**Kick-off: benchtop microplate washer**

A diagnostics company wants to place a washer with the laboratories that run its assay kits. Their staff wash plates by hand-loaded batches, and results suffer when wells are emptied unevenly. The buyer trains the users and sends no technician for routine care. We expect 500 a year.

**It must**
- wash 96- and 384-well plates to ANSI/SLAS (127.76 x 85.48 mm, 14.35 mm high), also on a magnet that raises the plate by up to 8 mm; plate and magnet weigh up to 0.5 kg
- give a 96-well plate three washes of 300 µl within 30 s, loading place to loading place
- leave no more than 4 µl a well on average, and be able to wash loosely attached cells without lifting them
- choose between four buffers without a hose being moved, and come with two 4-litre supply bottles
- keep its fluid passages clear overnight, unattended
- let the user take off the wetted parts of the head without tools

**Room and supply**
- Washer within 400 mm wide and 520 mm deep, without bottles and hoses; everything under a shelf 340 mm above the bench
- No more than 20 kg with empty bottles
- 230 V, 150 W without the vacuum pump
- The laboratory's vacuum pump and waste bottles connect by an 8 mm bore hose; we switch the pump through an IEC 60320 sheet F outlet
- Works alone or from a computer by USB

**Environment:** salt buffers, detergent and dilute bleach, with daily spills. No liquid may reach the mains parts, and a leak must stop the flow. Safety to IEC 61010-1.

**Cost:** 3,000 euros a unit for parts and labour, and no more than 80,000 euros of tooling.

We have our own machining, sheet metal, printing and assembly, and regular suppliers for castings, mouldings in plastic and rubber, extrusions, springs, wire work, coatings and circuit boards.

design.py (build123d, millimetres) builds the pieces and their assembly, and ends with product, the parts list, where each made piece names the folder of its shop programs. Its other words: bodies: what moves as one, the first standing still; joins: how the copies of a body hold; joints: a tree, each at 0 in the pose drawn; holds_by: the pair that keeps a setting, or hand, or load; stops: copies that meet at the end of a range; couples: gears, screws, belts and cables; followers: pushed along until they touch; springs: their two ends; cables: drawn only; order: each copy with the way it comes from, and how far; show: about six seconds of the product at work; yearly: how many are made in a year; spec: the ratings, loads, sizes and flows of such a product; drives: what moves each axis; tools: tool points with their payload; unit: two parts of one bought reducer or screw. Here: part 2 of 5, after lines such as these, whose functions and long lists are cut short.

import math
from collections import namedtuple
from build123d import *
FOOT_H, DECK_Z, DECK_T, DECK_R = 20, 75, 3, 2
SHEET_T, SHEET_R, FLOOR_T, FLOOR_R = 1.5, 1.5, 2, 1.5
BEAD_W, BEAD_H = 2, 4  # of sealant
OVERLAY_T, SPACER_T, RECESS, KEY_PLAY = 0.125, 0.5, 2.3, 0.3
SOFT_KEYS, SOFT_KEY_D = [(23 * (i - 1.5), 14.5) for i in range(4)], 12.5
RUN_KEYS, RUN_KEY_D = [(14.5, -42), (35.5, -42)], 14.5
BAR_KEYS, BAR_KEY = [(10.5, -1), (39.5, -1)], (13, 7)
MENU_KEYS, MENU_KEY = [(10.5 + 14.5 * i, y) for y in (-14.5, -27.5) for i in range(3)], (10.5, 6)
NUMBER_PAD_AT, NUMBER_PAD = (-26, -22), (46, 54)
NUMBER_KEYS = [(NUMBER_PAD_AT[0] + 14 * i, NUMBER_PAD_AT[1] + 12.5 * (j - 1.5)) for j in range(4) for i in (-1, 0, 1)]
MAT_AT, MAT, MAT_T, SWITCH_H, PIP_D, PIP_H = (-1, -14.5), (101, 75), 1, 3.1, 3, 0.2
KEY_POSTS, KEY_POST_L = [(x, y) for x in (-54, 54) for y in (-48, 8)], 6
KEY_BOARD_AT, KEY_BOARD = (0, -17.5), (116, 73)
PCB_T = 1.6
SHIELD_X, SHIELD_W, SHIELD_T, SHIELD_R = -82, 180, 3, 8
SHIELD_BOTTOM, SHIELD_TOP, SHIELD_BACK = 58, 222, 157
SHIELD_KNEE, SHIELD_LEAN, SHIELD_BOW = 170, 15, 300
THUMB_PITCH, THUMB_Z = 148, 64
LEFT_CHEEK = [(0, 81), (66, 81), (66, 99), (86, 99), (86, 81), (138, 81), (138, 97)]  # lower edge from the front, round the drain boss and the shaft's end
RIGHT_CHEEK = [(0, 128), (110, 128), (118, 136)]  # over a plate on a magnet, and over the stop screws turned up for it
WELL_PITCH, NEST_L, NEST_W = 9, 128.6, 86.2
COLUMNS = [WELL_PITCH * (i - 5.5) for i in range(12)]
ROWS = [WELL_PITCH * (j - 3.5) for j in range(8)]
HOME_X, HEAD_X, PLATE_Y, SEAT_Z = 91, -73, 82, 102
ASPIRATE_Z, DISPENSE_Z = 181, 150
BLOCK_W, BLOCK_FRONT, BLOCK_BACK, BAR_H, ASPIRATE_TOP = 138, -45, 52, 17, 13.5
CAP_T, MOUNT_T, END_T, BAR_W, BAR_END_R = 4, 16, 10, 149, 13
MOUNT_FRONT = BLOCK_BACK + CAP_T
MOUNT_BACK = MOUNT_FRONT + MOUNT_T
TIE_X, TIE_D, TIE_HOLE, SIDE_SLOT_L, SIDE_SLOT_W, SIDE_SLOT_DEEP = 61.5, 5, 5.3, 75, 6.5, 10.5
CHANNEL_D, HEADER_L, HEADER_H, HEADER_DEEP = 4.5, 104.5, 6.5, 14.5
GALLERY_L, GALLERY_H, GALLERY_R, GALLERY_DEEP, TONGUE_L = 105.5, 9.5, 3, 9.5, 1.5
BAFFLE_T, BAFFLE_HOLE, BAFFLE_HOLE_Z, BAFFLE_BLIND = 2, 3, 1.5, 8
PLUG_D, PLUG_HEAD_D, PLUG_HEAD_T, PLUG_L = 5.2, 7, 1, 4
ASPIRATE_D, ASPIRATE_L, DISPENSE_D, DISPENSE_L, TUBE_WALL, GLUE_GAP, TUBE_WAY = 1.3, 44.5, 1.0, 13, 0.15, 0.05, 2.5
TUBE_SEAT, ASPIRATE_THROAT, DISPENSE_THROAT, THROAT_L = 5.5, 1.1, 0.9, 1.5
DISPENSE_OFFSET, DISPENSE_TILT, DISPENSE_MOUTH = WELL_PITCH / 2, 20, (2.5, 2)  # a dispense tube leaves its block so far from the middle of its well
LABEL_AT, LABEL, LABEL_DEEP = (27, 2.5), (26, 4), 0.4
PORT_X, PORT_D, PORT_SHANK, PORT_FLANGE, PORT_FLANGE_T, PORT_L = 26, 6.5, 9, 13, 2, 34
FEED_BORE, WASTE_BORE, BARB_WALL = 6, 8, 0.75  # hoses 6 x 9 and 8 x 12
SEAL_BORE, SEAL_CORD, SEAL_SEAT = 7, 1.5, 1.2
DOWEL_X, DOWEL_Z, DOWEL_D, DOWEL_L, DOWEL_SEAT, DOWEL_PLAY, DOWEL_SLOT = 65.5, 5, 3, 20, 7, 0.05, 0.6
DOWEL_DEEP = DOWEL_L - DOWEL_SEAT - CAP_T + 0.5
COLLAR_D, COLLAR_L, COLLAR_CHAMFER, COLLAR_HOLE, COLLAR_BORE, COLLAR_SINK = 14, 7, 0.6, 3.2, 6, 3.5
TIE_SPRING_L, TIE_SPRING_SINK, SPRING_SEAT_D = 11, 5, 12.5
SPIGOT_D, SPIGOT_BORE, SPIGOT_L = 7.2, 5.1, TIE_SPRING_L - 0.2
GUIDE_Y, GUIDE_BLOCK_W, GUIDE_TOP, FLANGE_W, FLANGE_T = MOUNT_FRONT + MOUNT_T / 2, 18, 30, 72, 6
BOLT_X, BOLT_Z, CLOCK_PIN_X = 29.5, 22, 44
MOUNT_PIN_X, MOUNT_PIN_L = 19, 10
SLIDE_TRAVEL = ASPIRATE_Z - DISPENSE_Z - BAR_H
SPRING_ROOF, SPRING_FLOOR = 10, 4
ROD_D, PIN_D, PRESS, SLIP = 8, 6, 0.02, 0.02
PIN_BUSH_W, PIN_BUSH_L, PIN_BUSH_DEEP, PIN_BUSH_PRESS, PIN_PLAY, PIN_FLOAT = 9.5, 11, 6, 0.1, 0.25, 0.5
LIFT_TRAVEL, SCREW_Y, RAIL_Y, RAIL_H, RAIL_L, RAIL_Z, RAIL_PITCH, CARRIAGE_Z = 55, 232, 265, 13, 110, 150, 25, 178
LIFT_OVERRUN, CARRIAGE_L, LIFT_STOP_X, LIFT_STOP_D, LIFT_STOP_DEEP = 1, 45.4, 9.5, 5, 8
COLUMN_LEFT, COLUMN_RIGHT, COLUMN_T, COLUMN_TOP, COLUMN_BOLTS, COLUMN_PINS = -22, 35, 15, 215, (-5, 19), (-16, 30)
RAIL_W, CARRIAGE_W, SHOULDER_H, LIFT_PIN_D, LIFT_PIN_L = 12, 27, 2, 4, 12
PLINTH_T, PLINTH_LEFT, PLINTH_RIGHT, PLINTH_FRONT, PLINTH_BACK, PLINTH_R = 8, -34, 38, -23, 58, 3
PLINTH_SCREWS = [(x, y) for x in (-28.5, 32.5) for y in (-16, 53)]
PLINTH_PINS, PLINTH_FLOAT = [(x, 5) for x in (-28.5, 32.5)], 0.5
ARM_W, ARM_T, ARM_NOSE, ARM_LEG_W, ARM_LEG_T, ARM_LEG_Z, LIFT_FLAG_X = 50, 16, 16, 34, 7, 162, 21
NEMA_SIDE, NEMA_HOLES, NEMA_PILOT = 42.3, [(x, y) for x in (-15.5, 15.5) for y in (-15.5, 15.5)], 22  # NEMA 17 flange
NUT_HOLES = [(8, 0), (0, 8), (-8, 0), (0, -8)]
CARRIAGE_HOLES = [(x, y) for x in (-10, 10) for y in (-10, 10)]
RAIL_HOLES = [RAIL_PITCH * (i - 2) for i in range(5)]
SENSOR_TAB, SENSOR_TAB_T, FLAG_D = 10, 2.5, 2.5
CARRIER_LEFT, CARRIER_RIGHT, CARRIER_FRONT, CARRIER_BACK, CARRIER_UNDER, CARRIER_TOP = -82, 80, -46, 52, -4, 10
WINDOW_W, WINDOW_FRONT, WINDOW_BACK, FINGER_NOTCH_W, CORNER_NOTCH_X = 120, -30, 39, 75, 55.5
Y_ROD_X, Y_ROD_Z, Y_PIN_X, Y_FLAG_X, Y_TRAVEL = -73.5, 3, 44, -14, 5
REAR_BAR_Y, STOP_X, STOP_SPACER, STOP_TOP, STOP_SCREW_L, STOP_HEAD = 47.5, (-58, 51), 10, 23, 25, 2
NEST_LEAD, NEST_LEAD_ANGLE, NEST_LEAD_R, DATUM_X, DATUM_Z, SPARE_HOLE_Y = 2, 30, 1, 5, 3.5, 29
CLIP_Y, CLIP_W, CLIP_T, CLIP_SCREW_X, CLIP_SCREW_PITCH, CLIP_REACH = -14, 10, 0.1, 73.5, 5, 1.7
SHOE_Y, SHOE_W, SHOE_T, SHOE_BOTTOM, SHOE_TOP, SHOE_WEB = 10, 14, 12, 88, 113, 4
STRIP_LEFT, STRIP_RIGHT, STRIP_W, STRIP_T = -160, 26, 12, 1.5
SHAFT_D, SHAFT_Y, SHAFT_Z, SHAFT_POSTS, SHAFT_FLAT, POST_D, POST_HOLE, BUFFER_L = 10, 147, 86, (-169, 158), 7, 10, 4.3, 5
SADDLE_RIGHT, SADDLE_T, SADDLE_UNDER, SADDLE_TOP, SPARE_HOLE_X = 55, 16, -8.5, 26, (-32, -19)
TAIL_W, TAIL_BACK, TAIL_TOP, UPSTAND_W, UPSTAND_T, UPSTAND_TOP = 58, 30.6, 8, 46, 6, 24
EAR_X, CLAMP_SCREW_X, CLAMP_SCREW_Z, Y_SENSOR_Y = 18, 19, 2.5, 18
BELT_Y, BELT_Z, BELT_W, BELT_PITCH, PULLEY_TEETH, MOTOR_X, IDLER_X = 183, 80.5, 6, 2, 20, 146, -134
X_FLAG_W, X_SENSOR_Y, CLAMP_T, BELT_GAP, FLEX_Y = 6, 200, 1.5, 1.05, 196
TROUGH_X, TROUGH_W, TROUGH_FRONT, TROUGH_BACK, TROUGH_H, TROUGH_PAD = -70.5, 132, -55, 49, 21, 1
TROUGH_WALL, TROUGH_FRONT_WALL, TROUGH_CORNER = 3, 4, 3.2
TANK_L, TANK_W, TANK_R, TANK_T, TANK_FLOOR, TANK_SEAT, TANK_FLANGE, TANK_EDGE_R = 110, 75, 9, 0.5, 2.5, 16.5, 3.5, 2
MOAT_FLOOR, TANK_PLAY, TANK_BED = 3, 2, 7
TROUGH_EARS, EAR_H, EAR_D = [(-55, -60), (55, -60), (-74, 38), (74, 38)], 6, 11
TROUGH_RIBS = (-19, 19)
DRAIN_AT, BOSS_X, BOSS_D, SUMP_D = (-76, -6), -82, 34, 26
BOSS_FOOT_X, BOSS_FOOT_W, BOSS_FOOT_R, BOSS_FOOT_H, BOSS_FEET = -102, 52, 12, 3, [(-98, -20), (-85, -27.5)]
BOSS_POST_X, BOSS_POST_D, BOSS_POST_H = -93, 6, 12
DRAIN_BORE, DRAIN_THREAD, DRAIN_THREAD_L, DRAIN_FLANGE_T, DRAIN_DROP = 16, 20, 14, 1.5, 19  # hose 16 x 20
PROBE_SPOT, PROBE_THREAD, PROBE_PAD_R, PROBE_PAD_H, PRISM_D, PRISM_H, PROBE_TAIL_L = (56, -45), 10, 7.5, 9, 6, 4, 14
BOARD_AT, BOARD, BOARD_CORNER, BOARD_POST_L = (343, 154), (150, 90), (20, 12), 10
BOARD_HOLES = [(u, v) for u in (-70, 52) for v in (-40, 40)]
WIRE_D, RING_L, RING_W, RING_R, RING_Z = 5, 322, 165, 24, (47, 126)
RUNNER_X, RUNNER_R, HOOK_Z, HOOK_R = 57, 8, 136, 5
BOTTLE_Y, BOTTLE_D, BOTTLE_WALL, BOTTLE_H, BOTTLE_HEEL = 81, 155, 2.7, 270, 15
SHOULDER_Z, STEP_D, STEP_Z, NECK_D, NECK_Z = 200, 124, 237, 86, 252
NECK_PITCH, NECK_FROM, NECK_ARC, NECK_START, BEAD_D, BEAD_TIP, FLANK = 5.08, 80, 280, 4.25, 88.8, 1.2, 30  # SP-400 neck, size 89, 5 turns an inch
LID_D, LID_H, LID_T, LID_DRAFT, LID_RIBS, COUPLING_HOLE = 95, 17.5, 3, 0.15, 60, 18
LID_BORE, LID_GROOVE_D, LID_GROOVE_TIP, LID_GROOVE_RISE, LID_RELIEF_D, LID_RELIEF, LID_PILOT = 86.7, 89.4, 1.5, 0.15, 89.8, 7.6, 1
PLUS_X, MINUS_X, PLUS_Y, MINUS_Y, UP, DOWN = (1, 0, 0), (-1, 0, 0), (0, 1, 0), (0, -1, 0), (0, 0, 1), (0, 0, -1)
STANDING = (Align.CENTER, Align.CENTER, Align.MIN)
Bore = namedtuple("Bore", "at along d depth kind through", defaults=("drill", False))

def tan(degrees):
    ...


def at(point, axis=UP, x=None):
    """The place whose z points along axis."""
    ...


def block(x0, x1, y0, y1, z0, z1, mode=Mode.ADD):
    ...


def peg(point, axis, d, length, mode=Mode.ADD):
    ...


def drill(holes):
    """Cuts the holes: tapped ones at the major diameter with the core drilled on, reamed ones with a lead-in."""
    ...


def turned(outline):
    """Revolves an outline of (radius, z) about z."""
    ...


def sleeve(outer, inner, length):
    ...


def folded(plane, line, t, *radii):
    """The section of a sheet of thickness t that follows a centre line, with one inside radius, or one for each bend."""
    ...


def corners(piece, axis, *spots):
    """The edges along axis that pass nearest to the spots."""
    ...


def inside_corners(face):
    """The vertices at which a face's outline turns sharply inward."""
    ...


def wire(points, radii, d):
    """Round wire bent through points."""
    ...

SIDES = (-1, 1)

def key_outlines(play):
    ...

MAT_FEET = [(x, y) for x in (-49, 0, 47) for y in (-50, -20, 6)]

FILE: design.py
def make_key_mat():
    """Its face lies on z = 0 against the back of the keypad plate; a pip behind each key stands 0.15 over its switch as soldered, which closes after 0.25 more."""
    keys = key_outlines(0)
    with BuildPart() as mat:
        with BuildSketch():
            with Locations(MAT_AT):
                RectangleRounded(*MAT, 3)
        extrude(amount=-MAT_T)
        extrude(keys, amount=SHEET_T)
        with BuildSketch(Plane.XY.offset(SHEET_T)):  # the keys reach up to the film
            add(keys)
            with Locations(NUMBER_PAD_AT):
                Rectangle(*NUMBER_PAD, mode=Mode.SUBTRACT)
            with Locations(*NUMBER_KEYS):
                RectangleRounded(11, 9.5, 2)
        extrude(amount=SPACER_T)
        with BuildSketch(Plane.XY.offset(-MAT_T)):
            with Locations(*SOFT_KEYS, *RUN_KEYS, *BAR_KEYS, *MENU_KEYS, *NUMBER_KEYS):
                Circle(PIP_D / 2)
        extrude(amount=-PIP_H)
        with BuildSketch(Plane.XY.offset(-MAT_T)):  # feet that stand on the key board
            with Locations(*MAT_FEET):
                Circle(1.5)
        extrude(amount=SHEET_T + MAT_T - KEY_POST_L)
    return mat.part


def rim_of(size, middle, corner=None):
    """A board's outline; corner: what is cut off its upper rear corner, to clear the roof."""
    (left, right), (bottom, top) = ((c - s / 2, c + s / 2) for c, s in zip(middle, size))
    return [(left, bottom), (right, bottom), *([(right, top - corner[1]), (right - corner[0], top)] if corner else [(right, top)]), (left, top)]


KEY_BOARD_RIM, MAIN_BOARD_RIM = rim_of(KEY_BOARD, KEY_BOARD_AT), rim_of(BOARD, (0, 0), BOARD_CORNER)


def bare_board(rim, holes):
    with BuildPart() as board:
        with BuildSketch():
            Polygon(*rim, align=None)
            with Locations(*holes):
                Circle(3.2 / 2, mode=Mode.SUBTRACT)
        extrude(amount=PCB_T)
    return board.part


def make_key_board():
    return bare_board(KEY_BOARD_RIM, KEY_POSTS)


def make_main_board():
    return bare_board(MAIN_BOARD_RIM, BOARD_HOLES)


# ======== Mist shield, from its own middle on the base's front face at bench height

def make_mist_shield():
    front, top = -SHIELD_T / 2, SHIELD_TOP - SHIELD_T / 2
    line = [(front, SHIELD_BOTTOM), (front, SHIELD_KNEE), (front + (top - SHIELD_KNEE) * tan(SHIELD_LEAN), top), (SHIELD_BACK, top)]
    with BuildPart() as shield:
        extrude(folded(Plane.YZ, line, SHIELD_T, SHIELD_BOW, SHIELD_R), amount=SHIELD_W / 2, both=True)
        with BuildSketch(Plane.XZ):  # open slots: it lifts off the loosened thumbscrews
            with Locations(*[(side * THUMB_PITCH / 2, SHIELD_BOTTOM) for side in SIDES]):
                SlotCenterToCenter(2 * (THUMB_Z - SHIELD_BOTTOM), 4.6, rotation=90)
        extrude(amount=SHIELD_T, mode=Mode.SUBTRACT)
    return shield.part


def cheek(lower):
    top, back = SHIELD_TOP - SHIELD_T, SHIELD_BACK - 8
    bow = (0, SHIELD_KNEE - SHIELD_T / 2 * tan(SHIELD_LEAN / 2))
    brow = ((top - bow[1]) * tan(SHIELD_LEAN), top)
    with BuildPart() as piece:
        with BuildSketch() as outline:
            Polygon(*lower, (back, lower[-1][1]), (back, top), brow, bow, align=None)
            for corner, r in ((bow, SHIELD_BOW), (brow, SHIELD_R)):
                fillet(outline.vertices().sort_by_distance(corner)[0], r)
            fillet(inside_corners(outline.face()), 3)
        extrude(amount=SHIELD_T)
    return piece.part


def make_left_cheek():
    return cheek(LEFT_CHEEK)


def make_right_cheek():
    return cheek(RIGHT_CHEEK)


# ======== Bottles and rack

def bottle_body(t):
    r, neck = BOTTLE_D / 2 - t, NECK_D / 2 - t
    step, throat = (STEP_D / 2 - 0.8 * t, STEP_Z - 0.6 * t), (neck, NECK_Z - t)
    with BuildPart() as body:
        with BuildSketch(Plane.XZ) as outline:
            with BuildLine():
                Polyline(throat, (neck, BOTTLE_H + t), (0, BOTTLE_H + t), (0, t), (r, t), (r, SHOULDER_Z))
                TangentArc((r, SHOULDER_Z), step, tangent=(0, 1))
                TangentArc(step, throat, tangent=(-0.25, 1))
            make_face()
            fillet(outline.vertices().sort_by_distance((r, t))[0], BOTTLE_HEEL - t)
            fillet(outline.vertices().sort_by_distance(throat)[0], 2 + t)
        revolve(axis=Axis.Z)
    return body.part


NECK_RISE = NECK_PITCH * NECK_ARC / 360
NECK_THREAD_Z = -NECK_START - 2 * NECK_RISE  # where the thread begins, below the mouth


def neck_helix(d, tip, z, stretches):
    """Stretches of a ridge with crest diameter d; number 0 rises from height z."""
    deep = (d - NECK_D) / 2 + 0.5
    with BuildPart() as ridge:
        with BuildSketch(Plane.XZ):
            Polygon((d / 2 - deep, -tip / 2 - deep * tan(FLANK)), (d / 2, -tip / 2), (d / 2, tip / 2), (d / 2 - deep, tip / 2 + deep * tan(FLANK)), align=None)
        sweep(path=Helix(NECK_PITCH, NECK_RISE, d / 2, mode=Mode.PRIVATE), is_frenet=True)
    return [Pos(0, 0, z + k * NECK_RISE) * Rot(0, 0, NECK_FROM + k * NECK_ARC) * ridge.part for k in stretches]


def bottle_outside():
    body, ridge = bottle_body(0), neck_helix(BEAD_D, BEAD_TIP, BOTTLE_H + NECK_THREAD_Z, range(2))
    with BuildPart() as outside:
        add([body, *ridge])
    return outside.part


def make_bottle():
    outside, room = bottle_outside(), bottle_body(BOTTLE_WALL)
    with BuildPart() as bottle:
        add(outside)
        add(room, mode=Mode.SUBTRACT)
    return bottle.part


def make_bottle_cap():
    """Its inner face lies on z = 0, on the bottle's mouth."""
    r, skirt = LID_D / 2, LID_T - LID_H
    groove = neck_helix(LID_GROOVE_D, LID_GROOVE_TIP, NECK_THREAD_Z + LID_GROOVE_RISE, range(-2, 2))
    with BuildPart() as cap:
        with BuildSketch(Plane.XZ) as outline:
            Polygon((COUPLING_HOLE / 2, 0), (LID_BORE / 2, 0), (LID_BORE / 2 + LID_DRAFT, skirt), (r, skirt), (r - 0.4, LID_T), (COUPLING_HOLE / 2, LID_T), align=None)
            fillet(outline.vertices().sort_by_distance((r, LID_T))[0], 2)
        revolve(axis=Axis.Z)
        with PolarLocations(r - 0.3, LID_RIBS):  # grip ribs
            with Locations((0, 0, skirt)):
                Cone(0.9, 0.6, -skirt, align=STANDING)
        drill([Bore((0, NECK_D / 4, 0), UP, 1.5, LID_T)])  # vent
        peg((0, 0, -LID_PILOT), DOWN, LID_RELIEF_D, LID_RELIEF - LID_PILOT, Mode.SUBTRACT)  # the thread runs out here
        for stretch in groove:
            add(stretch, mode=Mode.SUBTRACT)
    return cap.part


# A ring's ends meet at the back and are butt welded.
RING_PATH = [(0.1, RING_L / 2, 0), *[(x * RING_W / 2, y * RING_L / 2, 0) for x, y in ((1, 1), (1, -1), (-1, -1), (-1, 1))], (-0.1, RING_L / 2, 0)]
RUNNER_END = RING_L / 2 + WIRE_D
HOOK = [(2 * HOOK_R, RING_Z[1] - WIRE_D / 2), (2 * HOOK_R, HOOK_Z + HOOK_R), (0, HOOK_Z + HOOK_R), (0, WIRE_D / 2)]
RUNNER_PATH = [(x, -RUNNER_END, z) for x, z in HOOK] + [(x, RUNNER_END, z) for x, z in HOOK[::-1]]
RUNNER_RADII = [HOOK_R, HOOK_R, RUNNER_R, RUNNER_R, HOOK_R, HOOK_R]
STAY_X, STAY_TOP = RING_W / 2 - WIRE_D, RING_Z[1] + WIRE_D / 2
STAY_PATH = [(-STAY_X, 0, STAY_TOP), (-STAY_X, 0, 1.5 * WIRE_D), (STAY_X, 0, 1.5 * WIRE_D), (STAY_X, 0, STAY_TOP)]


def make_rack_ring():
    return wire(RING_PATH, [RING_R] * 4, WIRE_D)


def make_rack_runner():
    return wire(RUNNER_PATH, RUNNER_RADII, WIRE_D)


def make_rack_stay():
    return wire(STAY_PATH, [RUNNER_R] * 2, WIRE_D)


def make_rack_bar():
    with BuildPart() as bar:
        Cylinder(WIRE_D / 2, RING_W + WIRE_D)
    return bar.part


# ======== Wash head

BLOCK_L, BLOCK_MID = BLOCK_BACK - BLOCK_FRONT, (BLOCK_BACK + BLOCK_FRONT) / 2
WELLS = [(x, y) for y in ROWS for x in COLUMNS]


TUBE_TOP = TUBE_SEAT - BAR_H / 2
LEAN = Rot(0, DISPENSE_TILT, 0)
DISPENSE_SEATS = [Pos(x + DISPENSE_MOUTH[0], y + DISPENSE_MOUTH[1], -BAR_H / 2) * LEAN for x, y in WELLS]


def dowel_spots(side):
    """A manifold's dowels are high on the aspirate side (-1) and low on the other, so that neither goes on the wrong mount."""
    return [(s * DOWEL_X, -side * DOWEL_Z) for s in SIDES]


def block_holes(offset, side):
    """Twelve channels drilled from both ends, the plug seats, the holes for the manifold screws and the round dowel hole."""
    end_wall, (pin_x, pin_z) = (BLOCK_L - SIDE_SLOT_L) / 2 + SIDE_SLOT_W / 2, dowel_spots(side)[0]
    return ([Bore((x + offset, BLOCK_FRONT, 0), PLUS_Y, CHANNEL_D, BLOCK_L / 2 - 1) for x in COLUMNS]
            + [Bore((x + offset, BLOCK_BACK - HEADER_DEEP, 0), MINUS_Y, CHANNEL_D, BLOCK_L / 2 - HEADER_DEEP + 1.5) for x in COLUMNS]
            + [Bore((x + offset, BLOCK_FRONT, 0), PLUS_Y, PLUG_HEAD_D + 0.5, PLUG_HEAD_T + 0.1, "flat") for x in COLUMNS]
            + [Bore((s * TIE_X, y, 0), way, TIE_HOLE, end_wall) for s in SIDES for y, way in ((BLOCK_FRONT, PLUS_Y), (BLOCK_BACK, MINUS_Y))]
            + [Bore((pin_x, BLOCK_BACK, pin_z), MINUS_Y, DOWEL_D + DOWEL_PLAY, DOWEL_DEEP, "lead")])


def tube_holes(mouths, tube_d, throat):
    """Each tube's seat, and the narrower throat into the channel; the tube stops on the shoulder between them."""
    way = tuple(Plane(mouths[0]).z_dir)
    return [hole for mouth in mouths for hole in (Bore(tuple(mouth.position), way, tube_d + GLUE_GAP, TUBE_SEAT, "lead"),
                                                  Bore(tuple((mouth * Pos(0, 0, TUBE_SEAT)).position), way, throat, THROAT_L))]


ASPIRATE_HOLES = block_holes(0, -1) + tube_holes([Pos(x, y, -BAR_H / 2) for x, y in WELLS], ASPIRATE_D, ASPIRATE_THROAT)
DISPENSE_HOLES = block_holes(DISPENSE_OFFSET, 1) + [Bore((x, y, BAR_H / 2), DOWN, TUBE_WAY, BAR_H, "lead", True) for x, y in WELLS]
SLANT_HOLES = tube_holes(DISPENSE_SEATS, DISPENSE_D, DISPENSE_THROAT)


def gallery(play):
    with BuildSketch() as outline:
        RectangleRounded(GALLERY_L - 2 * play, GALLERY_H - 2 * play, GALLERY_R - play)
    return outline.sketch


def manifold_block(top, offset, side, holes):
    back, room = Plane.XZ.offset(-BLOCK_BACK), gallery(0)
    with BuildPart() as manifold:
        block(-BLOCK_W / 2, BLOCK_W / 2, BLOCK_FRONT, BLOCK_BACK, -BAR_H / 2, top)
        for s in SIDES:  # the manifold screws lie open in these slots
            with BuildSketch(Plane((s * BLOCK_W / 2, BLOCK_MID, 0), x_dir=PLUS_Y, z_dir=(-s, 0, 0))):
                SlotOverall(SIDE_SLOT_L, SIDE_SLOT_W)
            extrude(amount=SIDE_SLOT_DEEP, mode=Mode.SUBTRACT)
        with BuildSketch(back):  # the gallery behind the port
            with Locations((offset, 0)):
                add(room)
        extrude(amount=GALLERY_DEEP, mode=Mode.SUBTRACT)
        with BuildSketch(back):  # the header that feeds the channels
            with Locations((offset, 0)):
                SlotOverall(HEADER_L, HEADER_H)
        extrude(amount=HEADER_DEEP, mode=Mode.SUBTRACT)
        with BuildSketch(back):  # the second dowel lies in a slot, as PVC grows more than its mount
            with Locations(dowel_spots(side)[1]):
                SlotCenterToCenter(DOWEL_SLOT, DOWEL_D + DOWEL_PLAY)
        extrude(amount=DOWEL_DEEP, mode=Mode.SUBTRACT)
        drill(holes)
    return manifold.part


def make_aspirate_block(holes=ASPIRATE_HOLES):
    return manifold_block(ASPIRATE_TOP, 0, -1, holes)


def make_dispense_block(holes=DISPENSE_HOLES + SLANT_HOLES):
    return manifold_block(BAR_H / 2, DISPENSE_OFFSET, 1, holes)


BAFFLE_HOLES = [Bore((x - DISPENSE_OFFSET, BAFFLE_T, BAFFLE_HOLE_Z), MINUS_Y, BAFFLE_HOLE, BAFFLE_T + 0.2) for x in COLUMNS[1:] if abs(x - PORT_X) > BAFFLE_BLIND]


def make_baffle(holes=BAFFLE_HOLES):
    """It stops the feed's jet; its holes face the walls between the channels, and lie high to let air out."""
    outline = gallery(0.1)
    with BuildPart() as baffle:
        with BuildSketch(Plane.XZ):
            add(outline)
        extrude(amount=-BAFFLE_T)
        drill(holes)
    return baffle.part


def cap_holes(side):
    return ([Bore((side * PORT_X, CAP_T, 0), MINUS_Y, PORT_D, CAP_T + TONGUE_L, "drill", True),
             Bore((side * PORT_X, CAP_T, 0), MINUS_Y, SEAL_BORE + 2 * SEAL_CORD, SEAL_SEAT, "flat")]
            + [Bore((s * TIE_X, CAP_T, 0), MINUS_Y, TIE_HOLE, CAP_T, "drill", True) for s in SIDES]
            + [Bore((x, CAP_T, z), MINUS_Y, DOWEL_D + DOWEL_SLOT, CAP_T, "lead", True) for x, z in dowel_spots(side)])


ASPIRATE_CAP_HOLES, DISPENSE_CAP_HOLES = cap_holes(-1), cap_holes(1)


def header_cap(top, offset, holes):
    tongue = gallery(0.05)
    with BuildPart() as cap:
        block(-BLOCK_W / 2, BLOCK_W / 2, 0, CAP_T, -BAR_H / 2, top)
        with BuildSketch(Plane.XZ):  # the tongue centres it in the gallery
            with Locations((offset, 0)):
                add(tongue)
        extrude(amount=TONGUE_L)
        drill(holes)
    return cap.part


def make_aspirate_cap(holes=ASPIRATE_CAP_HOLES):
    return header_cap(ASPIRATE_TOP, 0, holes)


def make_dispense_cap(holes=DISPENSE_CAP_HOLES):
    return header_cap(BAR_H / 2, DISPENSE_OFFSET, holes)


def bar_outline():
    """An end plate or mount seen from the front: a bar with bowed ends."""
    with BuildSketch(Plane.XZ) as outline:
        SlotOverall(BAR_W, 2 * BAR_END_R)
        Rectangle(BAR_W + 2, BAR_H, mode=Mode.INTERSECT)
    return outline.sketch


END_PLATE_HOLES = [hole for side in SIDES for hole in (Bore((side * TIE_X, 0, 0), PLUS_Y, TIE_HOLE, END_T, "drill", True),
                                                       Bore((side * TIE_X, 0, 0), PLUS_Y, SPRING_SEAT_D, TIE_SPRING_SINK, "flat"))]
END_PLATE_HOLES.append(Bore((0, 0, -3), PLUS_Y, 4, 6, "tap"))  # for the shipping bracket


def make_end_plate(holes=END_PLATE_HOLES):
    outline = bar_outline()
    with BuildPart() as plate:
        extrude(outline, amount=END_T, dir=PLUS_Y)
        with BuildSketch(Plane.XZ):  # recess for the serial label
            with Locations(LABEL_AT):
                SlotOverall(*LABEL)
        extrude(amount=-LABEL_DEEP, mode=Mode.SUBTRACT)
        drill(holes)
    return plate.part


def mount_holes(side):
    return ([Bore((side * PORT_X, 0, 0), PLUS_Y, PORT_SHANK - PRESS, MOUNT_T, "ream", True),
             Bore((side * PORT_X, 0, 0), PLUS_Y, PORT_FLANGE + 0.2, PORT_FLANGE_T, "flat")]
            + [Bore((s * TIE_X, 0, 0), PLUS_Y, 4, MOUNT_T, "tap", True) for s in SIDES]
            + [Bore((x, 0, z), PLUS_Y, DOWEL_D - PRESS, DOWEL_SEAT, "ream") for x, z in dowel_spots(side)])


SLIDE_LOCK_Z = -2
UPPER_MOUNT_HOLES = (mount_holes(-1)
                     + [Bore((0, MOUNT_T / 2, -BAR_H / 2), UP, ROD_D + 2, GUIDE_TOP + BAR_H / 2, "ream", True),
                        Bore((0, MOUNT_T / 2, -BAR_H / 2), UP, SPRING_SEAT_D, SPRING_ROOF, "flat"),
                        Bore((CLOCK_PIN_X, MOUNT_T / 2, -BAR_H / 2), UP, PIN_D + 2, BAR_H, "drill", True)]
                     + [Bore((s * BOLT_X, MOUNT_T - FLANGE_T, BOLT_Z), PLUS_Y, 5.5, FLANGE_T, "drill", True) for s in SIDES]
                     + [Bore((s * MOUNT_PIN_X, MOUNT_T, BOLT_Z), MINUS_Y, DOWEL_D + SLIP, MOUNT_PIN_L - DOWEL_SEAT + 0.5, "ream") for s in SIDES])
LOWER_MOUNT_HOLES = (mount_holes(1)
                     + [Bore((0, MOUNT_T / 2, BAR_H / 2), DOWN, ROD_D - PRESS, BAR_H, "ream", True),
                        Bore((0, MOUNT_T / 2, BAR_H / 2), DOWN, SPRING_SEAT_D, SPRING_FLOOR, "flat"),
                        Bore((0, MOUNT_T, SLIDE_LOCK_Z), MINUS_Y, 3, MOUNT_T / 2 - ROD_D / 2 + 0.5, "tap", True),
                        Bore((CLOCK_PIN_X, MOUNT_T / 2, BAR_H / 2), DOWN, PIN_D - PRESS, BAR_H, "ream", True)])


def make_pin_bush():
    """Its slot lies along x, towards the guide rod: the pin only keeps the slide from turning, and the two centre distances may differ by PIN_FLOAT."""
    with BuildPart() as liner:
        with BuildSketch():
            SlotOverall(PIN_BUSH_L, PIN_BUSH_W)
            SlotCenterToCenter(2 * PIN_FLOAT, PIN_D + PIN_PLAY, mode=Mode.SUBTRACT)
        extrude(amount=PIN_BUSH_DEEP)
    return liner.part


def pin_bush_seat(mouth):
    with BuildSketch(Plane(mouth)) as seat:
        SlotOverall(PIN_BUSH_L - PIN_BUSH_PRESS, PIN_BUSH_W - PIN_BUSH_PRESS)
    extrude(seat.sketch, amount=PIN_BUSH_DEEP, mode=Mode.SUBTRACT)


MOUNT_BUSH = Pos(CLOCK_PIN_X, MOUNT_T / 2, -BAR_H / 2)


def make_upper_mount(holes=UPPER_MOUNT_HOLES):
    outline = bar_outline()
    with BuildPart() as mount:
        extrude(outline, amount=MOUNT_T, dir=PLUS_Y)
        block(-FLANGE_W / 2, FLANGE_W / 2, MOUNT_T - FLANGE_T, MOUNT_T, 0, GUIDE_TOP)
        block(-GUIDE_BLOCK_W / 2, GUIDE_BLOCK_W / 2, 0, MOUNT_T, 0, GUIDE_TOP)
        fillet(corners(mount, Axis.Y, *[(s * x, y, BAR_H / 2) for s in SIDES for x, y in ((GUIDE_BLOCK_W / 2, 1), (FLANGE_W / 2, MOUNT_T - 1))]), 3.2)
        pin_bush_seat(MOUNT_BUSH)
        drill(holes)
    return mount.part


def make_lower_mount(holes=LOWER_MOUNT_HOLES):
    outline = bar_outline()
    with BuildPart() as mount:
        extrude(outline, amount=MOUNT_T, dir=PLUS_Y)
        drill(holes)
    return mount.part


def make_aspirate_tube():
    return sleeve(ASPIRATE_D, ASPIRATE_D - 2 * TUBE_WALL, ASPIRATE_L)


def make_dispense_tube():
    return sleeve(DISPENSE_D, DISPENSE_D - 2 * TUBE_WALL, DISPENSE_L)


def make_channel_plug():
    r = PLUG_D / 2
    return turned([(0, 0), (PLUG_HEAD_D / 2, 0), (PLUG_HEAD_D / 2, PLUG_HEAD_T), (r, PLUG_HEAD_T), (r, PLUG_L), (r - 0.7, PLUG_L + 1), (0, PLUG_L + 1)])


def stem_outline(hose):
    """Flange, seat and a barb for a hose of that bore; the manifold traps the flange in its mount."""
    r = hose / 2
    return [(PORT_FLANGE / 2, 0), (PORT_FLANGE / 2, PORT_FLANGE_T), (PORT_SHANK / 2, PORT_FLANGE_T), (PORT_SHANK / 2, MOUNT_T),
            (r, MOUNT_T + 4), (r, PORT_L - 4.5), (r + 0.4, PORT_L - 3.5), (r - 0.3, PORT_L)]


def port_stem(hose):
    return turned([(hose / 2 - BARB_WALL, 0), *stem_outline(hose), (hose / 2 - BARB_WALL, PORT_L)])


def make_aspirate_stem():
    return port_stem(WASTE_BORE)


def make_dispense_stem():
    return port_stem(FEED_BORE)


def make_screw_collar():
    """The knurled collar under a manifold screw's head; it bears on the spring at z = 0, and its spigot guides the spring and limits the end plate's lift."""
    with BuildPart() as collar:
        Cylinder(COLLAR_D / 2, COLLAR_L, align=STANDING)
        chamfer(collar.edges().filter_by(GeomType.CIRCLE).group_by(Axis.Z)[-1], COLLAR_CHAMFER)
        with Locations((0, 0, COLLAR_L)):
            CounterBoreHole(COLLAR_HOLE / 2, COLLAR_BORE / 2, COLLAR_SINK)
        peg((0, 0, 0), DOWN, SPIGOT_D, SPIGOT_L)
        drill([Bore((0, 0, -SPIGOT_L), UP, SPIGOT_BORE, SPIGOT_L, "flat")])
    return collar.part


TIE_L = MOUNT_FRONT - BLOCK_FRONT + END_T - TIE_SPRING_SINK + TIE_SPRING_L
TIE_THREAD, TIE_THREAD_L, TIE_RELIEF, TIE_TAP, TIE_TAP_L = 4, 10, 1.5, 3, 8
TIE_OUTLINE = [(TIE_THREAD / 2 - 0.5, -TIE_THREAD_L), (TIE_THREAD / 2, 0.5 - TIE_THREAD_L), (TIE_THREAD / 2, -TIE_RELIEF), (TIE_THREAD / 2 - 0.5, -TIE_RELIEF),
               (TIE_THREAD / 2 - 0.5, 0), (TIE_D / 2, 0), (TIE_D / 2, TIE_L)]


def make_manifold_screw():
    """Turned finger-tight by its collar until its shoulder, at z = 0, stops on the mount; the spring alone clamps the manifold."""
    body = turned([(0, -TIE_THREAD_L), *TIE_OUTLINE, (0, TIE_L)])
    with BuildPart() as screw:
        add(body)
        drill([Bore((0, 0, TIE_L), DOWN, TIE_TAP, TIE_TAP_L, "tap")])
    return screw.part


SLIDE_ROD_L = ASPIRATE_Z + GUIDE_TOP - DISPENSE_Z + BAR_H / 2
Y_ROD_FRONT = SHOE_Y - SHOE_T / 2 + SHOE_WEB
Y_ROD_L = SHAFT_Y + SADDLE_T / 2 - 1 - Y_ROD_FRONT
ROD_THREAD, ROD_THREAD_L = 4, 10


def guide_rod(length):
    """Ground rod, tapped at its end z = length."""
    with BuildPart() as rod:
        Cylinder(ROD_D / 2, length, align=STANDING)
        chamfer(rod.edges().filter_by(GeomType.CIRCLE), 0.5)
        drill([Bore((0, 0, length), DOWN, ROD_THREAD, ROD_THREAD_L, "tap")])
    return rod.part


def make_slide_rod():
    return guide_rod(SLIDE_ROD_L)


def make_y_rod():
    return guide_rod(Y_ROD_L)


# Coil springs: outside diameter, wire, active coils, free length, fitted length
Coil = namedtuple("Coil", "outer wire coils free fitted")
TIE_SPRING = Coil(12, 1.6, 3, 16.5, TIE_SPRING_L)  # 90 N each, against 45 N of the O-ring
SLIDE_SPRING = Coil(12, 0.9, 8, 44, SPRING_FLOOR + SLIDE_TRAVEL + SPRING_ROOF)  # 8 N and 5 N of weight return the slide, against 8 N of friction at most
Y_SPRING = Coil(10.5, 0.8, 7, 32, PLATE_Y + CARRIER_FRONT - SHOE_Y - SHOE_T / 2)


def coil(spring):
    return sleeve(spring.outer, spring.outer - 2 * spring.wire, spring.fitted)


def make_manifold_spring():
    return coil(TIE_SPRING)


def make_slide_spring():
    return coil(SLIDE_SPRING)


def make_carrier_spring():
    return coil(Y_SPRING)


# ======== Lift, from the lead screw's axis

ARM_TOP = ASPIRATE_Z + GUIDE_TOP
ARM_FRONT, ARM_BACK = PLATE_Y + MOUNT_BACK - SCREW_Y, RAIL_Y - RAIL_H - SCREW_Y
ARM_HOLES = ([Bore((0, 0, 0), DOWN, 10.4, ARM_T, "drill", True), Bore((LIFT_FLAG_X, ARM_BACK, -ARM_T / 2), MINUS_Y, FLAG_D - PRESS, 7, "ream")]
             + [Bore((x, y, 0), DOWN, 3, ARM_T, "tap", True) for x, y in NUT_HOLES]
             + [Bore((s * BOLT_X, ARM_FRONT, BOLT_Z - GUIDE_TOP), PLUS_Y, 5, 11, "tap") for s in SIDES]
             + [Bore((s * MOUNT_PIN_X, ARM_FRONT, BOLT_Z - GUIDE_TOP), PLUS_Y, DOWEL_D - PRESS, DOWEL_SEAT, "ream") for s in SIDES]
             + [Bore((x, ARM_BACK, CARRIAGE_Z + z - ARM_TOP), MINUS_Y, 3.4, ARM_LEG_T, "drill", True) for x, z in CARRIAGE_HOLES])


def make_lift_arm(holes=ARM_HOLES):
    """Its top lies on z = 0."""
    with BuildPart() as arm:
        block(-ARM_W / 2, ARM_W / 2, ARM_FRONT, ARM_BACK, -ARM_T, 0)
        block(-FLANGE_W / 2, FLANGE_W / 2, ARM_FRONT, ARM_FRONT + ARM_NOSE, -ARM_T, 0)
        fillet(corners(arm, Axis.Z, *[(s * ARM_W / 2, ARM_FRONT + ARM_NOSE, -1) for s in SIDES]), 10.5)
        block(-ARM_LEG_W / 2, ARM_LEG_W / 2, ARM_BACK - ARM_LEG_T, ARM_BACK, ARM_LEG_Z - ARM_TOP, -ARM_T)
        block(-ARM_LEG_W / 2, -CARRIAGE_W / 2, ARM_BACK, ARM_BACK + SHOULDER_H, ARM_LEG_Z - ARM_TOP, 0)  # the carriage's reference edge lies against this
        with BuildSketch():  # lightening window
            with Locations((0, ARM_FRONT / 2)):
                RectangleRounded(ARM_W - 18, 46, 10.5)
        extrude(amount=-ARM_T, mode=Mode.SUBTRACT)
        drill(holes)
    return arm.part


COLUMN_FOOT, LIFT_FLAG_Z = DECK_Z + PLINTH_T, ARM_TOP - ARM_T / 2
LIFT_SENSOR_Z = LIFT_FLAG_Z + LIFT_OVERRUN  # the flag darkens the beam from home up to the top stop
LIFT_STOPS = [CARRIAGE_Z + travel + side * (CARRIAGE_L + LIFT_STOP_D) / 2 for side, travel in zip(SIDES, (-LIFT_TRAVEL, LIFT_OVERRUN))]

COLUMN_HOLES = ([Bore((0, 0, RAIL_Z + z - COLUMN_FOOT), PLUS_Y, 3, 8, "tap") for z in RAIL_HOLES]
                + [Bore((LIFT_FLAG_X + SENSOR_TAB, 0, LIFT_SENSOR_Z - COLUMN_FOOT), PLUS_Y, 3, 7, "tap")]
                + [Bore((LIFT_STOP_X, 0, z - COLUMN_FOOT), PLUS_Y, LIFT_STOP_D - PRESS, LIFT_STOP_DEEP, "ream") for z in LIFT_STOPS]
                + [Bore((x, COLUMN_T / 2, 0), UP, 6, 14, "tap") for x in COLUMN_BOLTS]
                + [Bore((x, COLUMN_T / 2, 0), UP, LIFT_PIN_D + SLIP, LIFT_PIN_L - PLINTH_T + 1, "ream") for x in COLUMN_PINS])


def make_lift_column(holes=COLUMN_HOLES):
    with BuildPart() as column:
        block(COLUMN_LEFT, COLUMN_RIGHT, 0, COLUMN_T, 0, COLUMN_TOP - COLUMN_FOOT)
        block(COLUMN_LEFT, -RAIL_W / 2, -SHOULDER_H, 0, 0, COLUMN_TOP - COLUMN_FOOT)  # the rail's reference edge lies against this
        drill(holes)
    return column.part


COLUMN_MID = RAIL_Y + COLUMN_T / 2 - SCREW_Y
PLINTH_SINK, COLUMN_DOWELS = 4.2, [(x, COLUMN_MID) for x in COLUMN_PINS]
PLINTH_HOLES = ([Bore((x, y, 0), UP, d, PLINTH_T, "drill", True) for d, spots in (
                    (3.4, NEMA_HOLES), (4.5, PLINTH_SCREWS), (6.6, [(x, COLUMN_MID) for x in COLUMN_BOLTS])) for x, y in spots]
                + [Bore((x, COLUMN_MID, 0), UP, 11, PLINTH_SINK, "flat") for x in COLUMN_BOLTS]
                + [Bore((x, y, 0), UP, LIFT_PIN_D - PRESS, PLINTH_T, "ream", True) for x, y in PLINTH_PINS + COLUMN_DOWELS])


def make_lift_plinth(holes=PLINTH_HOLES):
    with BuildPart() as plinth:
        block(PLINTH_LEFT, PLINTH_RIGHT, PLINTH_FRONT, PLINTH_BACK, 0, PLINTH_T)
        fillet(plinth.edges().filter_by(Axis.Z), PLINTH_R)
        Hole((NEMA_PILOT + 0.1) / 2)
        drill(holes)
    return plinth.part


def make_plinth_seal():
    """A bead round the plinth keeps leaks from the motor's opening in the deck."""
    with BuildPart() as bead:
        with BuildSketch():
            with Locations(((PLINTH_LEFT + PLINTH_RIGHT) / 2, (PLINTH_FRONT + PLINTH_BACK) / 2)):
                for margin, mode in ((BEAD_W, Mode.ADD), (0, Mode.SUBTRACT)):
                    RectangleRounded(PLINTH_RIGHT - PLINTH_LEFT + 2 * margin, PLINTH_BACK - PLINTH_FRONT + 2 * margin, PLINTH_R + margin, mode=mode)
        extrude(amount=BEAD_W)
    return bead.part


# ======== Carrier and X stage

CLIP_SCREWS = [(CLIP_SCREW_X, CLIP_Y + s * CLIP_SCREW_PITCH / 2) for s in SIDES]
CLIP_ROOM, PIN_DEEP, NEST_LEAD_DEEP = 2.7, 6, NEST_LEAD / tan(NEST_LEAD_ANGLE)
CARRIER_HOLES = ([Bore((Y_ROD_X, CARRIER_BACK, Y_ROD_Z), MINUS_Y, ROD_D + 2, CARRIER_BACK - CARRIER_FRONT, "ream", True),
                  Bore((0, CARRIER_BACK, 0), MINUS_Y, 4.05, PIN_DEEP, "flat"),
                  Bore((Y_PIN_X, CARRIER_BACK, Y_ROD_Z), MINUS_Y, PIN_D - PRESS, PIN_DEEP, "ream"),
                  Bore((Y_FLAG_X, CARRIER_BACK, 0), MINUS_Y, FLAG_D - PRESS, PIN_DEEP, "ream"),
                  Bore((0, CARRIER_BACK - PIN_DEEP / 2, CARRIER_TOP), DOWN, 3, CARRIER_TOP - 1, "tap")]
                 + [Bore((x, REAR_BAR_Y, CARRIER_TOP), DOWN, 3, CARRIER_TOP - CARRIER_UNDER, "tap", True) for x in STOP_X]
                 + [Bore((s * DATUM_X, CARRIER_BACK, DATUM_Z), MINUS_Y, 3, CARRIER_BACK - NEST_W / 2, "tap", True) for s in SIDES]
                 + [Bore((CLIP_SCREW_X, SPARE_HOLE_Y, CARRIER_TOP), DOWN, 3, 6, "tap")]  # for the filtration carrier
                 + [Bore((x, y, CARRIER_TOP), DOWN, 2, 5, "tap") for x, y in CLIP_SCREWS])


def make_plate_carrier(holes=CARRIER_HOLES, lead_in=True):
    with BuildPart() as carrier:
        block(CARRIER_LEFT, CARRIER_RIGHT, CARRIER_FRONT, CARRIER_BACK, CARRIER_UNDER, CARRIER_TOP)
        with BuildSketch():  # nest for an ANSI/SLAS plate, with reliefs for its corners and notches for a finger
            Rectangle(NEST_L, NEST_W)
            with GridLocations(NEST_L - 3, NEST_W - 3, 2, 2):
                Circle(2.2)
            with Locations((0, CARRIER_FRONT)):
                Rectangle(FINGER_NOTCH_W, 10)
            with Locations(((CORNER_NOTCH_X + NEST_L / 2) / 2, CARRIER_BACK)):
                Rectangle(NEST_L / 2 - CORNER_NOTCH_X, 22)
            with Locations((NEST_L / 2 + CLIP_ROOM - 4, CLIP_Y)):
                RectangleRounded(8, CLIP_W + 6, 2.2)
        extrude(amount=CARRIER_TOP, mode=Mode.SUBTRACT)
        with BuildSketch():
            with Locations((0, (WINDOW_FRONT + WINDOW_BACK) / 2)):
                RectangleRounded(WINDOW_W, WINDOW_BACK - WINDOW_FRONT, 5.5)
        extrude(amount=CARRIER_UNDER, mode=Mode.SUBTRACT)
        with BuildSketch(Plane.XY.offset(CARRIER_TOP)):  # thumb recess
            with Locations((CLIP_SCREW_X, CLIP_Y + 20)):
                RectangleRounded(8, 14, 2.2)
        extrude(amount=-4, mode=Mode.SUBTRACT)
        if lead_in:  # it catches a plate that is put down aside
            for z, out in ((CARRIER_TOP - NEST_LEAD_DEEP, 0), (CARRIER_TOP, NEST_LEAD)):
                with BuildSketch(Plane.XY.offset(z)):
                    RectangleRounded(NEST_L + 2 * out, NEST_W + 2 * out, NEST_LEAD_R + out)
            loft(ruled=True, mode=Mode.SUBTRACT)
        drill(holes)
    return carrier.part


def make_plate_clip():
    """Its leg leans into the nest; a plate bends it 0.9 aside and is pushed to the left with 0.5 N. The origin lies between its screws."""
    edge = NEST_L / 2 + CLIP_ROOM - CLIP_SCREW_X
    line = [(4, CLIP_T / 2), (edge - 0.6, CLIP_T / 2), (edge - CLIP_ROOM - CLIP_REACH, 1.5 - CARRIER_TOP)]
    with BuildPart() as clip:
        extrude(folded(Plane.XZ, line, CLIP_T, 4 * CLIP_T), amount=CLIP_W / 2, both=True)
        drill([Bore((0, s * CLIP_SCREW_PITCH / 2, 0), UP, 2.4, CLIP_T) for s in SIDES])
    return clip.part


SEAT_UP, BELT_TOP = SEAT_Z - SHAFT_Z, BELT_Z + BELT_W / 2 + 0.5 - SHAFT_Z
Y_ROD_TOP = SEAT_UP + Y_ROD_Z + ROD_D / 2
SADDLE_HOLES = ([Bore((CARRIER_LEFT, 0, 0), PLUS_X, SHAFT_D + 2, SADDLE_RIGHT - CARRIER_LEFT, "ream", True),
                 Bore((Y_ROD_X, -SADDLE_T / 2, SEAT_UP + Y_ROD_Z), PLUS_Y, ROD_D - PRESS, SADDLE_T, "ream", True),
                 Bore((Y_ROD_X, 0, SADDLE_TOP), DOWN, 3, SADDLE_TOP - Y_ROD_TOP + 0.5, "tap", True),
                 Bore((Y_PIN_X, -SADDLE_T / 2, SEAT_UP + Y_ROD_Z), PLUS_Y, PIN_D + 2, SADDLE_T, "drill", True),
                 Bore((0, -SADDLE_T / 2, SEAT_UP), PLUS_Y, 5.5, SADDLE_T, "drill", True),
                 Bore((Y_FLAG_X, -SADDLE_T / 2, SEAT_UP), PLUS_Y, FLAG_D + 1.5, SADDLE_T, "drill", True),
                 Bore((0, TAIL_BACK, SEAT_UP), MINUS_Y, 10.1, UPSTAND_T, "drill", True),
                 Bore((Y_FLAG_X - SENSOR_TAB, Y_SENSOR_Y, TAIL_TOP), DOWN, 3, 7, "tap")]
                + [Bore((x, 0, SADDLE_TOP), DOWN, 3, 5, "tap") for x in SPARE_HOLE_X]  # for the shipping bracket
                + [Bore((s * EAR_X, TAIL_BACK, SEAT_UP), MINUS_Y, 3, UPSTAND_T, "tap", True) for s in SIDES]
                + [Bore((s * CLAMP_SCREW_X, TAIL_BACK, CLAMP_SCREW_Z), MINUS_Y, 3, 7, "tap") for s in SIDES])
SADDLE_BUSH = at((Y_PIN_X, -SADDLE_T / 2, SEAT_UP + Y_ROD_Z), PLUS_Y)


def make_saddle(holes=SADDLE_HOLES):
    with BuildPart() as saddle:
        block(CARRIER_LEFT, SADDLE_RIGHT, -SADDLE_T / 2, SADDLE_T / 2, SADDLE_UNDER, SADDLE_TOP)
        block(-TAIL_W / 2, TAIL_W / 2, 0, TAIL_BACK, SADDLE_UNDER, TAIL_TOP)  # the tail reaches into the housing
        fillet(corners(saddle, Axis.Z, *[(s * TAIL_W / 2, SADDLE_T / 2, 0) for s in SIDES]), 6.5)
        block(-UPSTAND_W / 2, UPSTAND_W / 2, TAIL_BACK - UPSTAND_T, TAIL_BACK, TAIL_TOP, UPSTAND_TOP)
        block(-TAIL_W / 2, TAIL_W / 2, TAIL_BACK - BELT_GAP, TAIL_BACK, SADDLE_UNDER, BELT_TOP, Mode.SUBTRACT)  # the belt is squeezed by a fifth here
        pin_bush_seat(SADDLE_BUSH)
        drill(holes)
    return saddle.part


def make_belt_clamp():
    """Pinches the belt, carries the X home flag, and meets the deck if the carrier is lifted; the origin is on the tail's end, level with the shaft."""
    top, reach = CLAMP_SCREW_Z + 8, X_SENSOR_Y - SHAFT_Y - TAIL_BACK
    line = [(CLAMP_T / 2, 0), (CLAMP_T / 2, top), (reach, top), (reach, DECK_Z + 6 - SHAFT_Z)]
    with BuildPart() as clamp:
        block(-TAIL_W / 2, TAIL_W / 2, 0, CLAMP_T, SADDLE_UNDER - 1.2, CLAMP_SCREW_Z + 4)
        block(-15, 15, 0, CLAMP_T, 1, top, Mode.SUBTRACT)  # clears the Y motor
        extrude(folded(Plane.YZ.offset(TAIL_W / 2), line, CLAMP_T, CLAMP_T), amount=X_FLAG_W, dir=MINUS_X)
        drill([Bore((s * CLAMP_SCREW_X, 0, CLAMP_SCREW_Z), PLUS_Y, 3.4, CLAMP_T) for s in SIDES])
    return clamp.part


SHAFT_SPAN = SHAFT_POSTS[1] - SHAFT_POSTS[0]
SHAFT_HOLES = [Bore((s * SHAFT_SPAN / 2, 0, SHAFT_FLAT / 2), DOWN, POST_HOLE, SHAFT_FLAT, "drill", True) for s in SIDES]


def make_x_shaft(holes=SHAFT_HOLES):
    with BuildPart() as shaft:
        peg((-(SHAFT_SPAN + POST_D) / 2, 0, 0), PLUS_X, SHAFT_D, SHAFT_SPAN + POST_D)
        with Locations(*[(s * SHAFT_SPAN / 2, 0, z * (SHAFT_FLAT + SHAFT_D) / 2) for s in SIDES for z in SIDES]):  # flats for post and screw
            Box(POST_D, SHAFT_D, SHAFT_D, mode=Mode.SUBTRACT)
        drill(holes)
    return shaft.part


POST_H = SHAFT_Z - SHAFT_FLAT / 2 - DECK_Z


def make_shaft_post():
    return sleeve(POST_D, POST_HOLE, POST_H)


SHOE_ROD_Z = SEAT_Z + Y_ROD_Z - SHOE_BOTTOM
GLIDE_D, GLIDE_H, GLIDE_THREAD, GLIDE_STEM = 11, 5, 6, 13
SHOE_HOLES = [Bore((0, SHOE_T / 2, SHOE_ROD_Z), MINUS_Y, ROD_D + 0.05, SHOE_T - SHOE_WEB, "flat"),
              Bore((0, SHOE_T / 2, SHOE_ROD_Z), MINUS_Y, 4.3, SHOE_T, "drill", True),
              Bore((0, 0, 0), UP, GLIDE_THREAD, 8, "tap"),
              Bore((0, SHOE_WEB / 2, SHOE_TOP - SHOE_BOTTOM), DOWN, 3, 5, "tap")]


def make_foot_block(holes=SHOE_HOLES):
    with BuildPart() as shoe:
        Box(SHOE_W, SHOE_T, SHOE_TOP - SHOE_BOTTOM, align=STANDING)
        drill(holes)
    return shoe.part


GLIDE_OUTLINE = [(GLIDE_D / 2 - 0.5, 0), (GLIDE_D / 2, 0.5), (GLIDE_D / 2, GLIDE_H), (GLIDE_THREAD / 2, GLIDE_H),
                 (GLIDE_THREAD / 2, GLIDE_H + GLIDE_STEM - 0.5), (GLIDE_THREAD / 2 - 0.5, GLIDE_H + GLIDE_STEM)]


def make_glide_foot():
    return turned([(0, 0), *GLIDE_OUTLINE, (0, GLIDE_H + GLIDE_STEM)])


def make_glide_strip():
    with BuildPart() as strip:
        with BuildSketch():
            RectangleRounded(STRIP_RIGHT - STRIP_LEFT, STRIP_W, 2)
        extrude(amount=STRIP_T)
    return strip.part


# ======== Priming trough

TROUGH_HOLES = ([Bore((x, y, height), DOWN, 3.4, height, "drill", True)
                 for spots, height in ((TROUGH_EARS, EAR_H), (BOSS_FEET, BOSS_FOOT_H), ([(BOSS_POST_X, DRAIN_AT[1])], TROUGH_H)) for x, y in spots]
                + [Bore((*PROBE_SPOT, 0), UP, PROBE_THREAD, PROBE_PAD_H, "tap", True)])


def tank_outline(margin):
    with BuildSketch() as outline:
        RectangleRounded(TANK_L + 2 * margin, TANK_W + 2 * margin, TANK_R + margin)
    return outline.sketch


def moat_outline(pad=False):
    """The room inside the walls, with the sump in the boss; pad: less the corner that holds the level probe."""
    right, front, back = TROUGH_W / 2 - TROUGH_WALL, TROUGH_FRONT + TROUGH_FRONT_WALL, TROUGH_BACK - TROUGH_WALL
    edge_x, edge_y = PROBE_SPOT[0] - PROBE_PAD_R, PROBE_SPOT[1] + PROBE_PAD_R
    nooks = [(-right, front), *([(edge_x, front), (edge_x, edge_y), (right, edge_y)] if pad else [(right, front)]), (right, back), (-right, back)]
    with BuildSketch() as moat:
        Polygon(*nooks, align=None)
        for nook in nooks:
            fillet(moat.vertices().sort_by_distance(nook)[0], PROBE_PAD_R if nook == (edge_x, edge_y) else TROUGH_CORNER)
        with Locations(DRAIN_AT):
            Circle(SUMP_D / 2)
            Rectangle(SUMP_D, SUMP_D, align=(Align.MIN, Align.CENTER))
    return moat.sketch


def make_trough_frame(holes=TROUGH_HOLES):
    """The tank stands free in it and overflows all round, 2.5 l/min at a head of 1.6, into a moat that leads to the sump."""
    opening, moat, low_moat = tank_outline(TANK_PLAY), moat_outline(), moat_outline(pad=True)
    with BuildPart() as frame:
        with BuildSketch() as wall:
            with Locations((0, (TROUGH_FRONT + TROUGH_BACK) / 2)):
                RectangleRounded(TROUGH_W, TROUGH_BACK - TROUGH_FRONT, 2)
            with Locations((BOSS_X + 10, DRAIN_AT[1])):
                SlotCenterToCenter(20, BOSS_D)
            fillet(inside_corners(wall.face()), TROUGH_CORNER)
        extrude(amount=TROUGH_H)
        with BuildSketch() as foot:  # screw ears and ribs
            add(wall.sketch)
            for x, y in TROUGH_EARS:
                with Locations((x, y + 5) if y < 0 else (x - math.copysign(5, x), y)):
                    SlotCenterToCenter(10, EAR_D, rotation=90 * (y < 0))
            with Locations(*[(x, TROUGH_FRONT) for x in TROUGH_RIBS]):
                SlotCenterToCenter(8, 6, rotation=90)
            fillet(inside_corners(foot.face()), TROUGH_CORNER)
        extrude(amount=EAR_H)
        with BuildSketch() as flange:  # the boss's own foot
            add(wall.sketch)
            with Locations((BOSS_FOOT_X, DRAIN_AT[1])):
                RectangleRounded(BOSS_FOOT_W, BOSS_FOOT_W, BOSS_FOOT_R, align=(Align.MIN, Align.CENTER))
            fillet(inside_corners(flange.face()), TROUGH_CORNER)
        extrude(amount=BOSS_FOOT_H)
        block(-15, 15, TROUGH_BACK - TROUGH_WALL, TROUGH_BACK, TROUGH_H, TROUGH_H + TROUGH_PAD)  # the dispense block lands here
        for room, floor in ((moat, PROBE_PAD_H), (low_moat, MOAT_FLOOR), (opening, 0)):
            extrude(Pos(0, 0, floor) * room, amount=TROUGH_H - floor, mode=Mode.SUBTRACT)
        peg((*DRAIN_AT, MOAT_FLOOR), DOWN, SUMP_D, DRAIN_FLANGE_T, Mode.SUBTRACT)  # the outlet's flange lies flush
        peg((*DRAIN_AT, 0), UP, DRAIN_THREAD + 0.5, MOAT_FLOOR, Mode.SUBTRACT)
        drill(holes)
    return frame.part


def make_tank_seal():
    """The elastic bed that joins tank, frame and deck; it cures with the tank hung from a setting bar across the frame."""
    opening, dry, tank = tank_outline(TANK_PLAY), tank_outline(-TANK_BED), tank_form(TANK_T, TANK_FLANGE, TANK_T)
    with BuildPart() as seal:
        extrude(opening - dry, amount=MOAT_FLOOR)
        with Locations((0, 0, TANK_SEAT)):
            add(tank, mode=Mode.SUBTRACT)
    return seal.part


def make_level_probe():
    """Its shoulder bears on the deck's underside at z = 0. Any liquid round its prism lets the light out, pure water too."""
    seat = DECK_T + PROBE_PAD_H
    body = turned([(0, -PROBE_TAIL_L), (4, -PROBE_TAIL_L), (4, 0), (PROBE_THREAD / 2, 0), (PROBE_THREAD / 2, seat),
                   (PRISM_D / 2, seat), (PRISM_D / 2, seat + PRISM_H - PRISM_D / 2), (0, seat + PRISM_H)])
    with BuildPart() as probe:
        add(body)
        with BuildSketch():
            RegularPolygon(13 / 2, 6, major_radius=False)
        extrude(amount=-6)
    return probe.part


TANK_DEEP = TANK_SEAT + TANK_T - TANK_FLOOR


def tank_form(t, flange, thick):
    """The tank's inner (t = 0) or outer (t = TANK_T) face as a solid, under a plate of that thickness."""
    with BuildPart() as form:
        with BuildSketch(Plane.XY.offset(TANK_T - t)):
            RectangleRounded(TANK_L + 2 * t, TANK_W + 2 * t, TANK_R + t)
        extrude(amount=-TANK_DEEP)
        fillet(form.edges().group_by(Axis.Z)[0], TANK_EDGE_R + t)
        with BuildSketch(Plane.XY.offset(TANK_T - t)):
            RectangleRounded(TANK_L + 2 * flange, TANK_W + 2 * flange, TANK_R + flange)
        extrude(amount=thick)
        brim = [face for face in form.faces().filter_by(Axis.Z) if face.inner_wires()][0]
        fillet(brim.inner_wires()[0].edges(), TANK_EDGE_R + TANK_T - t)
    return form.part


def make_trough_tank():
    """The underside of its flange lies on z = 0."""
    outer, inner = tank_form(TANK_T, TANK_FLANGE, TANK_T), tank_form(0, TANK_FLANGE + 1, 1)
    with BuildPart() as tank:
        add(outer)
        add(inner, mode=Mode.SUBTRACT)
    return tank.part


# ======== Standard parts: a screw's origin is the middle of the face that bears on the work

def screw(d, length, head, key, neck=0):
    """head: the outline (radius, z) from the shank's end, at z = neck, up; key: the hexagon socket."""
    top, tip = head[-1][1], 0.12 * d
    with BuildPart() as piece:
        add(turned([(0, -length), (d / 2 - tip, -length), (d / 2, tip - length), (d / 2, neck), *head, (0, top)]))
        with BuildSketch(Plane.XY.offset(top)):
            RegularPolygon(key / 2, 6, major_radius=False)
        extrude(amount=-max(0.6 * top, 0.4 * d), mode=Mode.SUBTRACT)
    return piece.part


def cap_screw(d, length):  # ISO 4762
    r, key = {2: (1.9, 1.5), 3: (2.75, 2.5), 4: (3.5, 3), 5: (4.25, 4)}[d]
    return screw(d, length, [(r, 0), (r, 0.9 * d), (r - 0.1 * d, d)], key)


def button_screw(d, length):  # ISO 7380
    r, key = {3: (2.85, 2), 4: (3.8, 2.5), 5: (4.75, 3), 6: (5.25, 4)}[d]
    return screw(d, length, [(r, 0), (r, 0.08 * d), (0.9 * r, 0.22 * d), (0.7 * r, 0.42 * d), (0.45 * r, 0.55 * d)], key)


def sunk_screw(d, length):  # ISO 10642; the origin is on top of its head
    return screw(d, length, [(1.12 * d, 0)], 2 * d / 3, -0.62 * d)


def hex_screw(d, across, head, length):  # ISO 4017
    tip = 0.12 * d
    with BuildPart() as piece:
        add(turned([(0, -length), (d / 2 - tip, -length), (d / 2, tip - length), (d / 2, 0), (0, 0)]))
        with BuildSketch():
            RegularPolygon(across / 2, 6, major_radius=False)
        extrude(amount=head)
    return piece.part


def set_screw(d, length):  # ISO 4026
    return screw(d, length, [(d / 2 - 0.1, 0)], d / 2)


def dowel(d, length):  # ISO 2338
    c = d / 10
    return turned([(0, 0), (d / 2 - c, 0), (d / 2, c), (d / 2, length - c), (d / 2 - c, length), (0, length)])


def hex_nut(d, across, height):
    with BuildPart() as nut:
        with BuildSketch():
            RegularPolygon(across / 2, 6, major_radius=False)
            Circle(d / 2, mode=Mode.SUBTRACT)
        extrude(amount=height)
    return nut.part


def lock_nut(d):  # ISO 10511
    across, height, top = {3: (5.5, 2.4, 4), 4: (7, 3.2, 5), 5: (8, 4.7, 6.2)}[d]
    body, collar = hex_nut(d, across, height), turned([(d / 2, height), (0.47 * across, height), (0.4 * across, top), (d / 2, top)])
    with BuildPart() as nut:
        add([body, collar])
    return nut.part


def clinch_nut(d):
    shank, body, height = {3: (4.2, 6.3, 1.5), 4: (5.4, 7.9, 2), 5: (6.4, 8.7, 2)}[d]
    return turned([(d / 2, -0.9), (shank / 2, -0.9), (shank / 2, 0), (body / 2, 0), (body / 2, height), (d / 2, height)])


def make_clinch_stud():
    return turned([(0, 0), (2, 0), (2, 9.5), (1.55, 10), (0, 10)])


def bush(d, outer, length):
    return sleeve(outer, d + 0.04, length)


def knurled(d, height, ribs):
    with BuildPart() as head:
        with BuildSketch():
            Polygon(*[Vector(d / 2 - 0.4 * (k % 2), 0).rotate(Axis.Z, 180 * k / ribs) for k in range(2 * ribs)], align=None)
        extrude(amount=height)
    return head.part


def make_thumbscrew():
    head = knurled(16, 3.5, 32)
    with BuildPart() as piece:
        add(head)
        peg((0, 0, 0), DOWN, 4, 10)
    return piece.part


FOOT_SEAT = 5.6


def make_rubber_foot():
    return turned([(2.65, 0), (2.65, -FOOT_SEAT), (5.5, -FOOT_SEAT), (5.5, -FOOT_H), (9.5, -FOOT_H), (10.6, 1 - FOOT_H), (12.5, 0)])
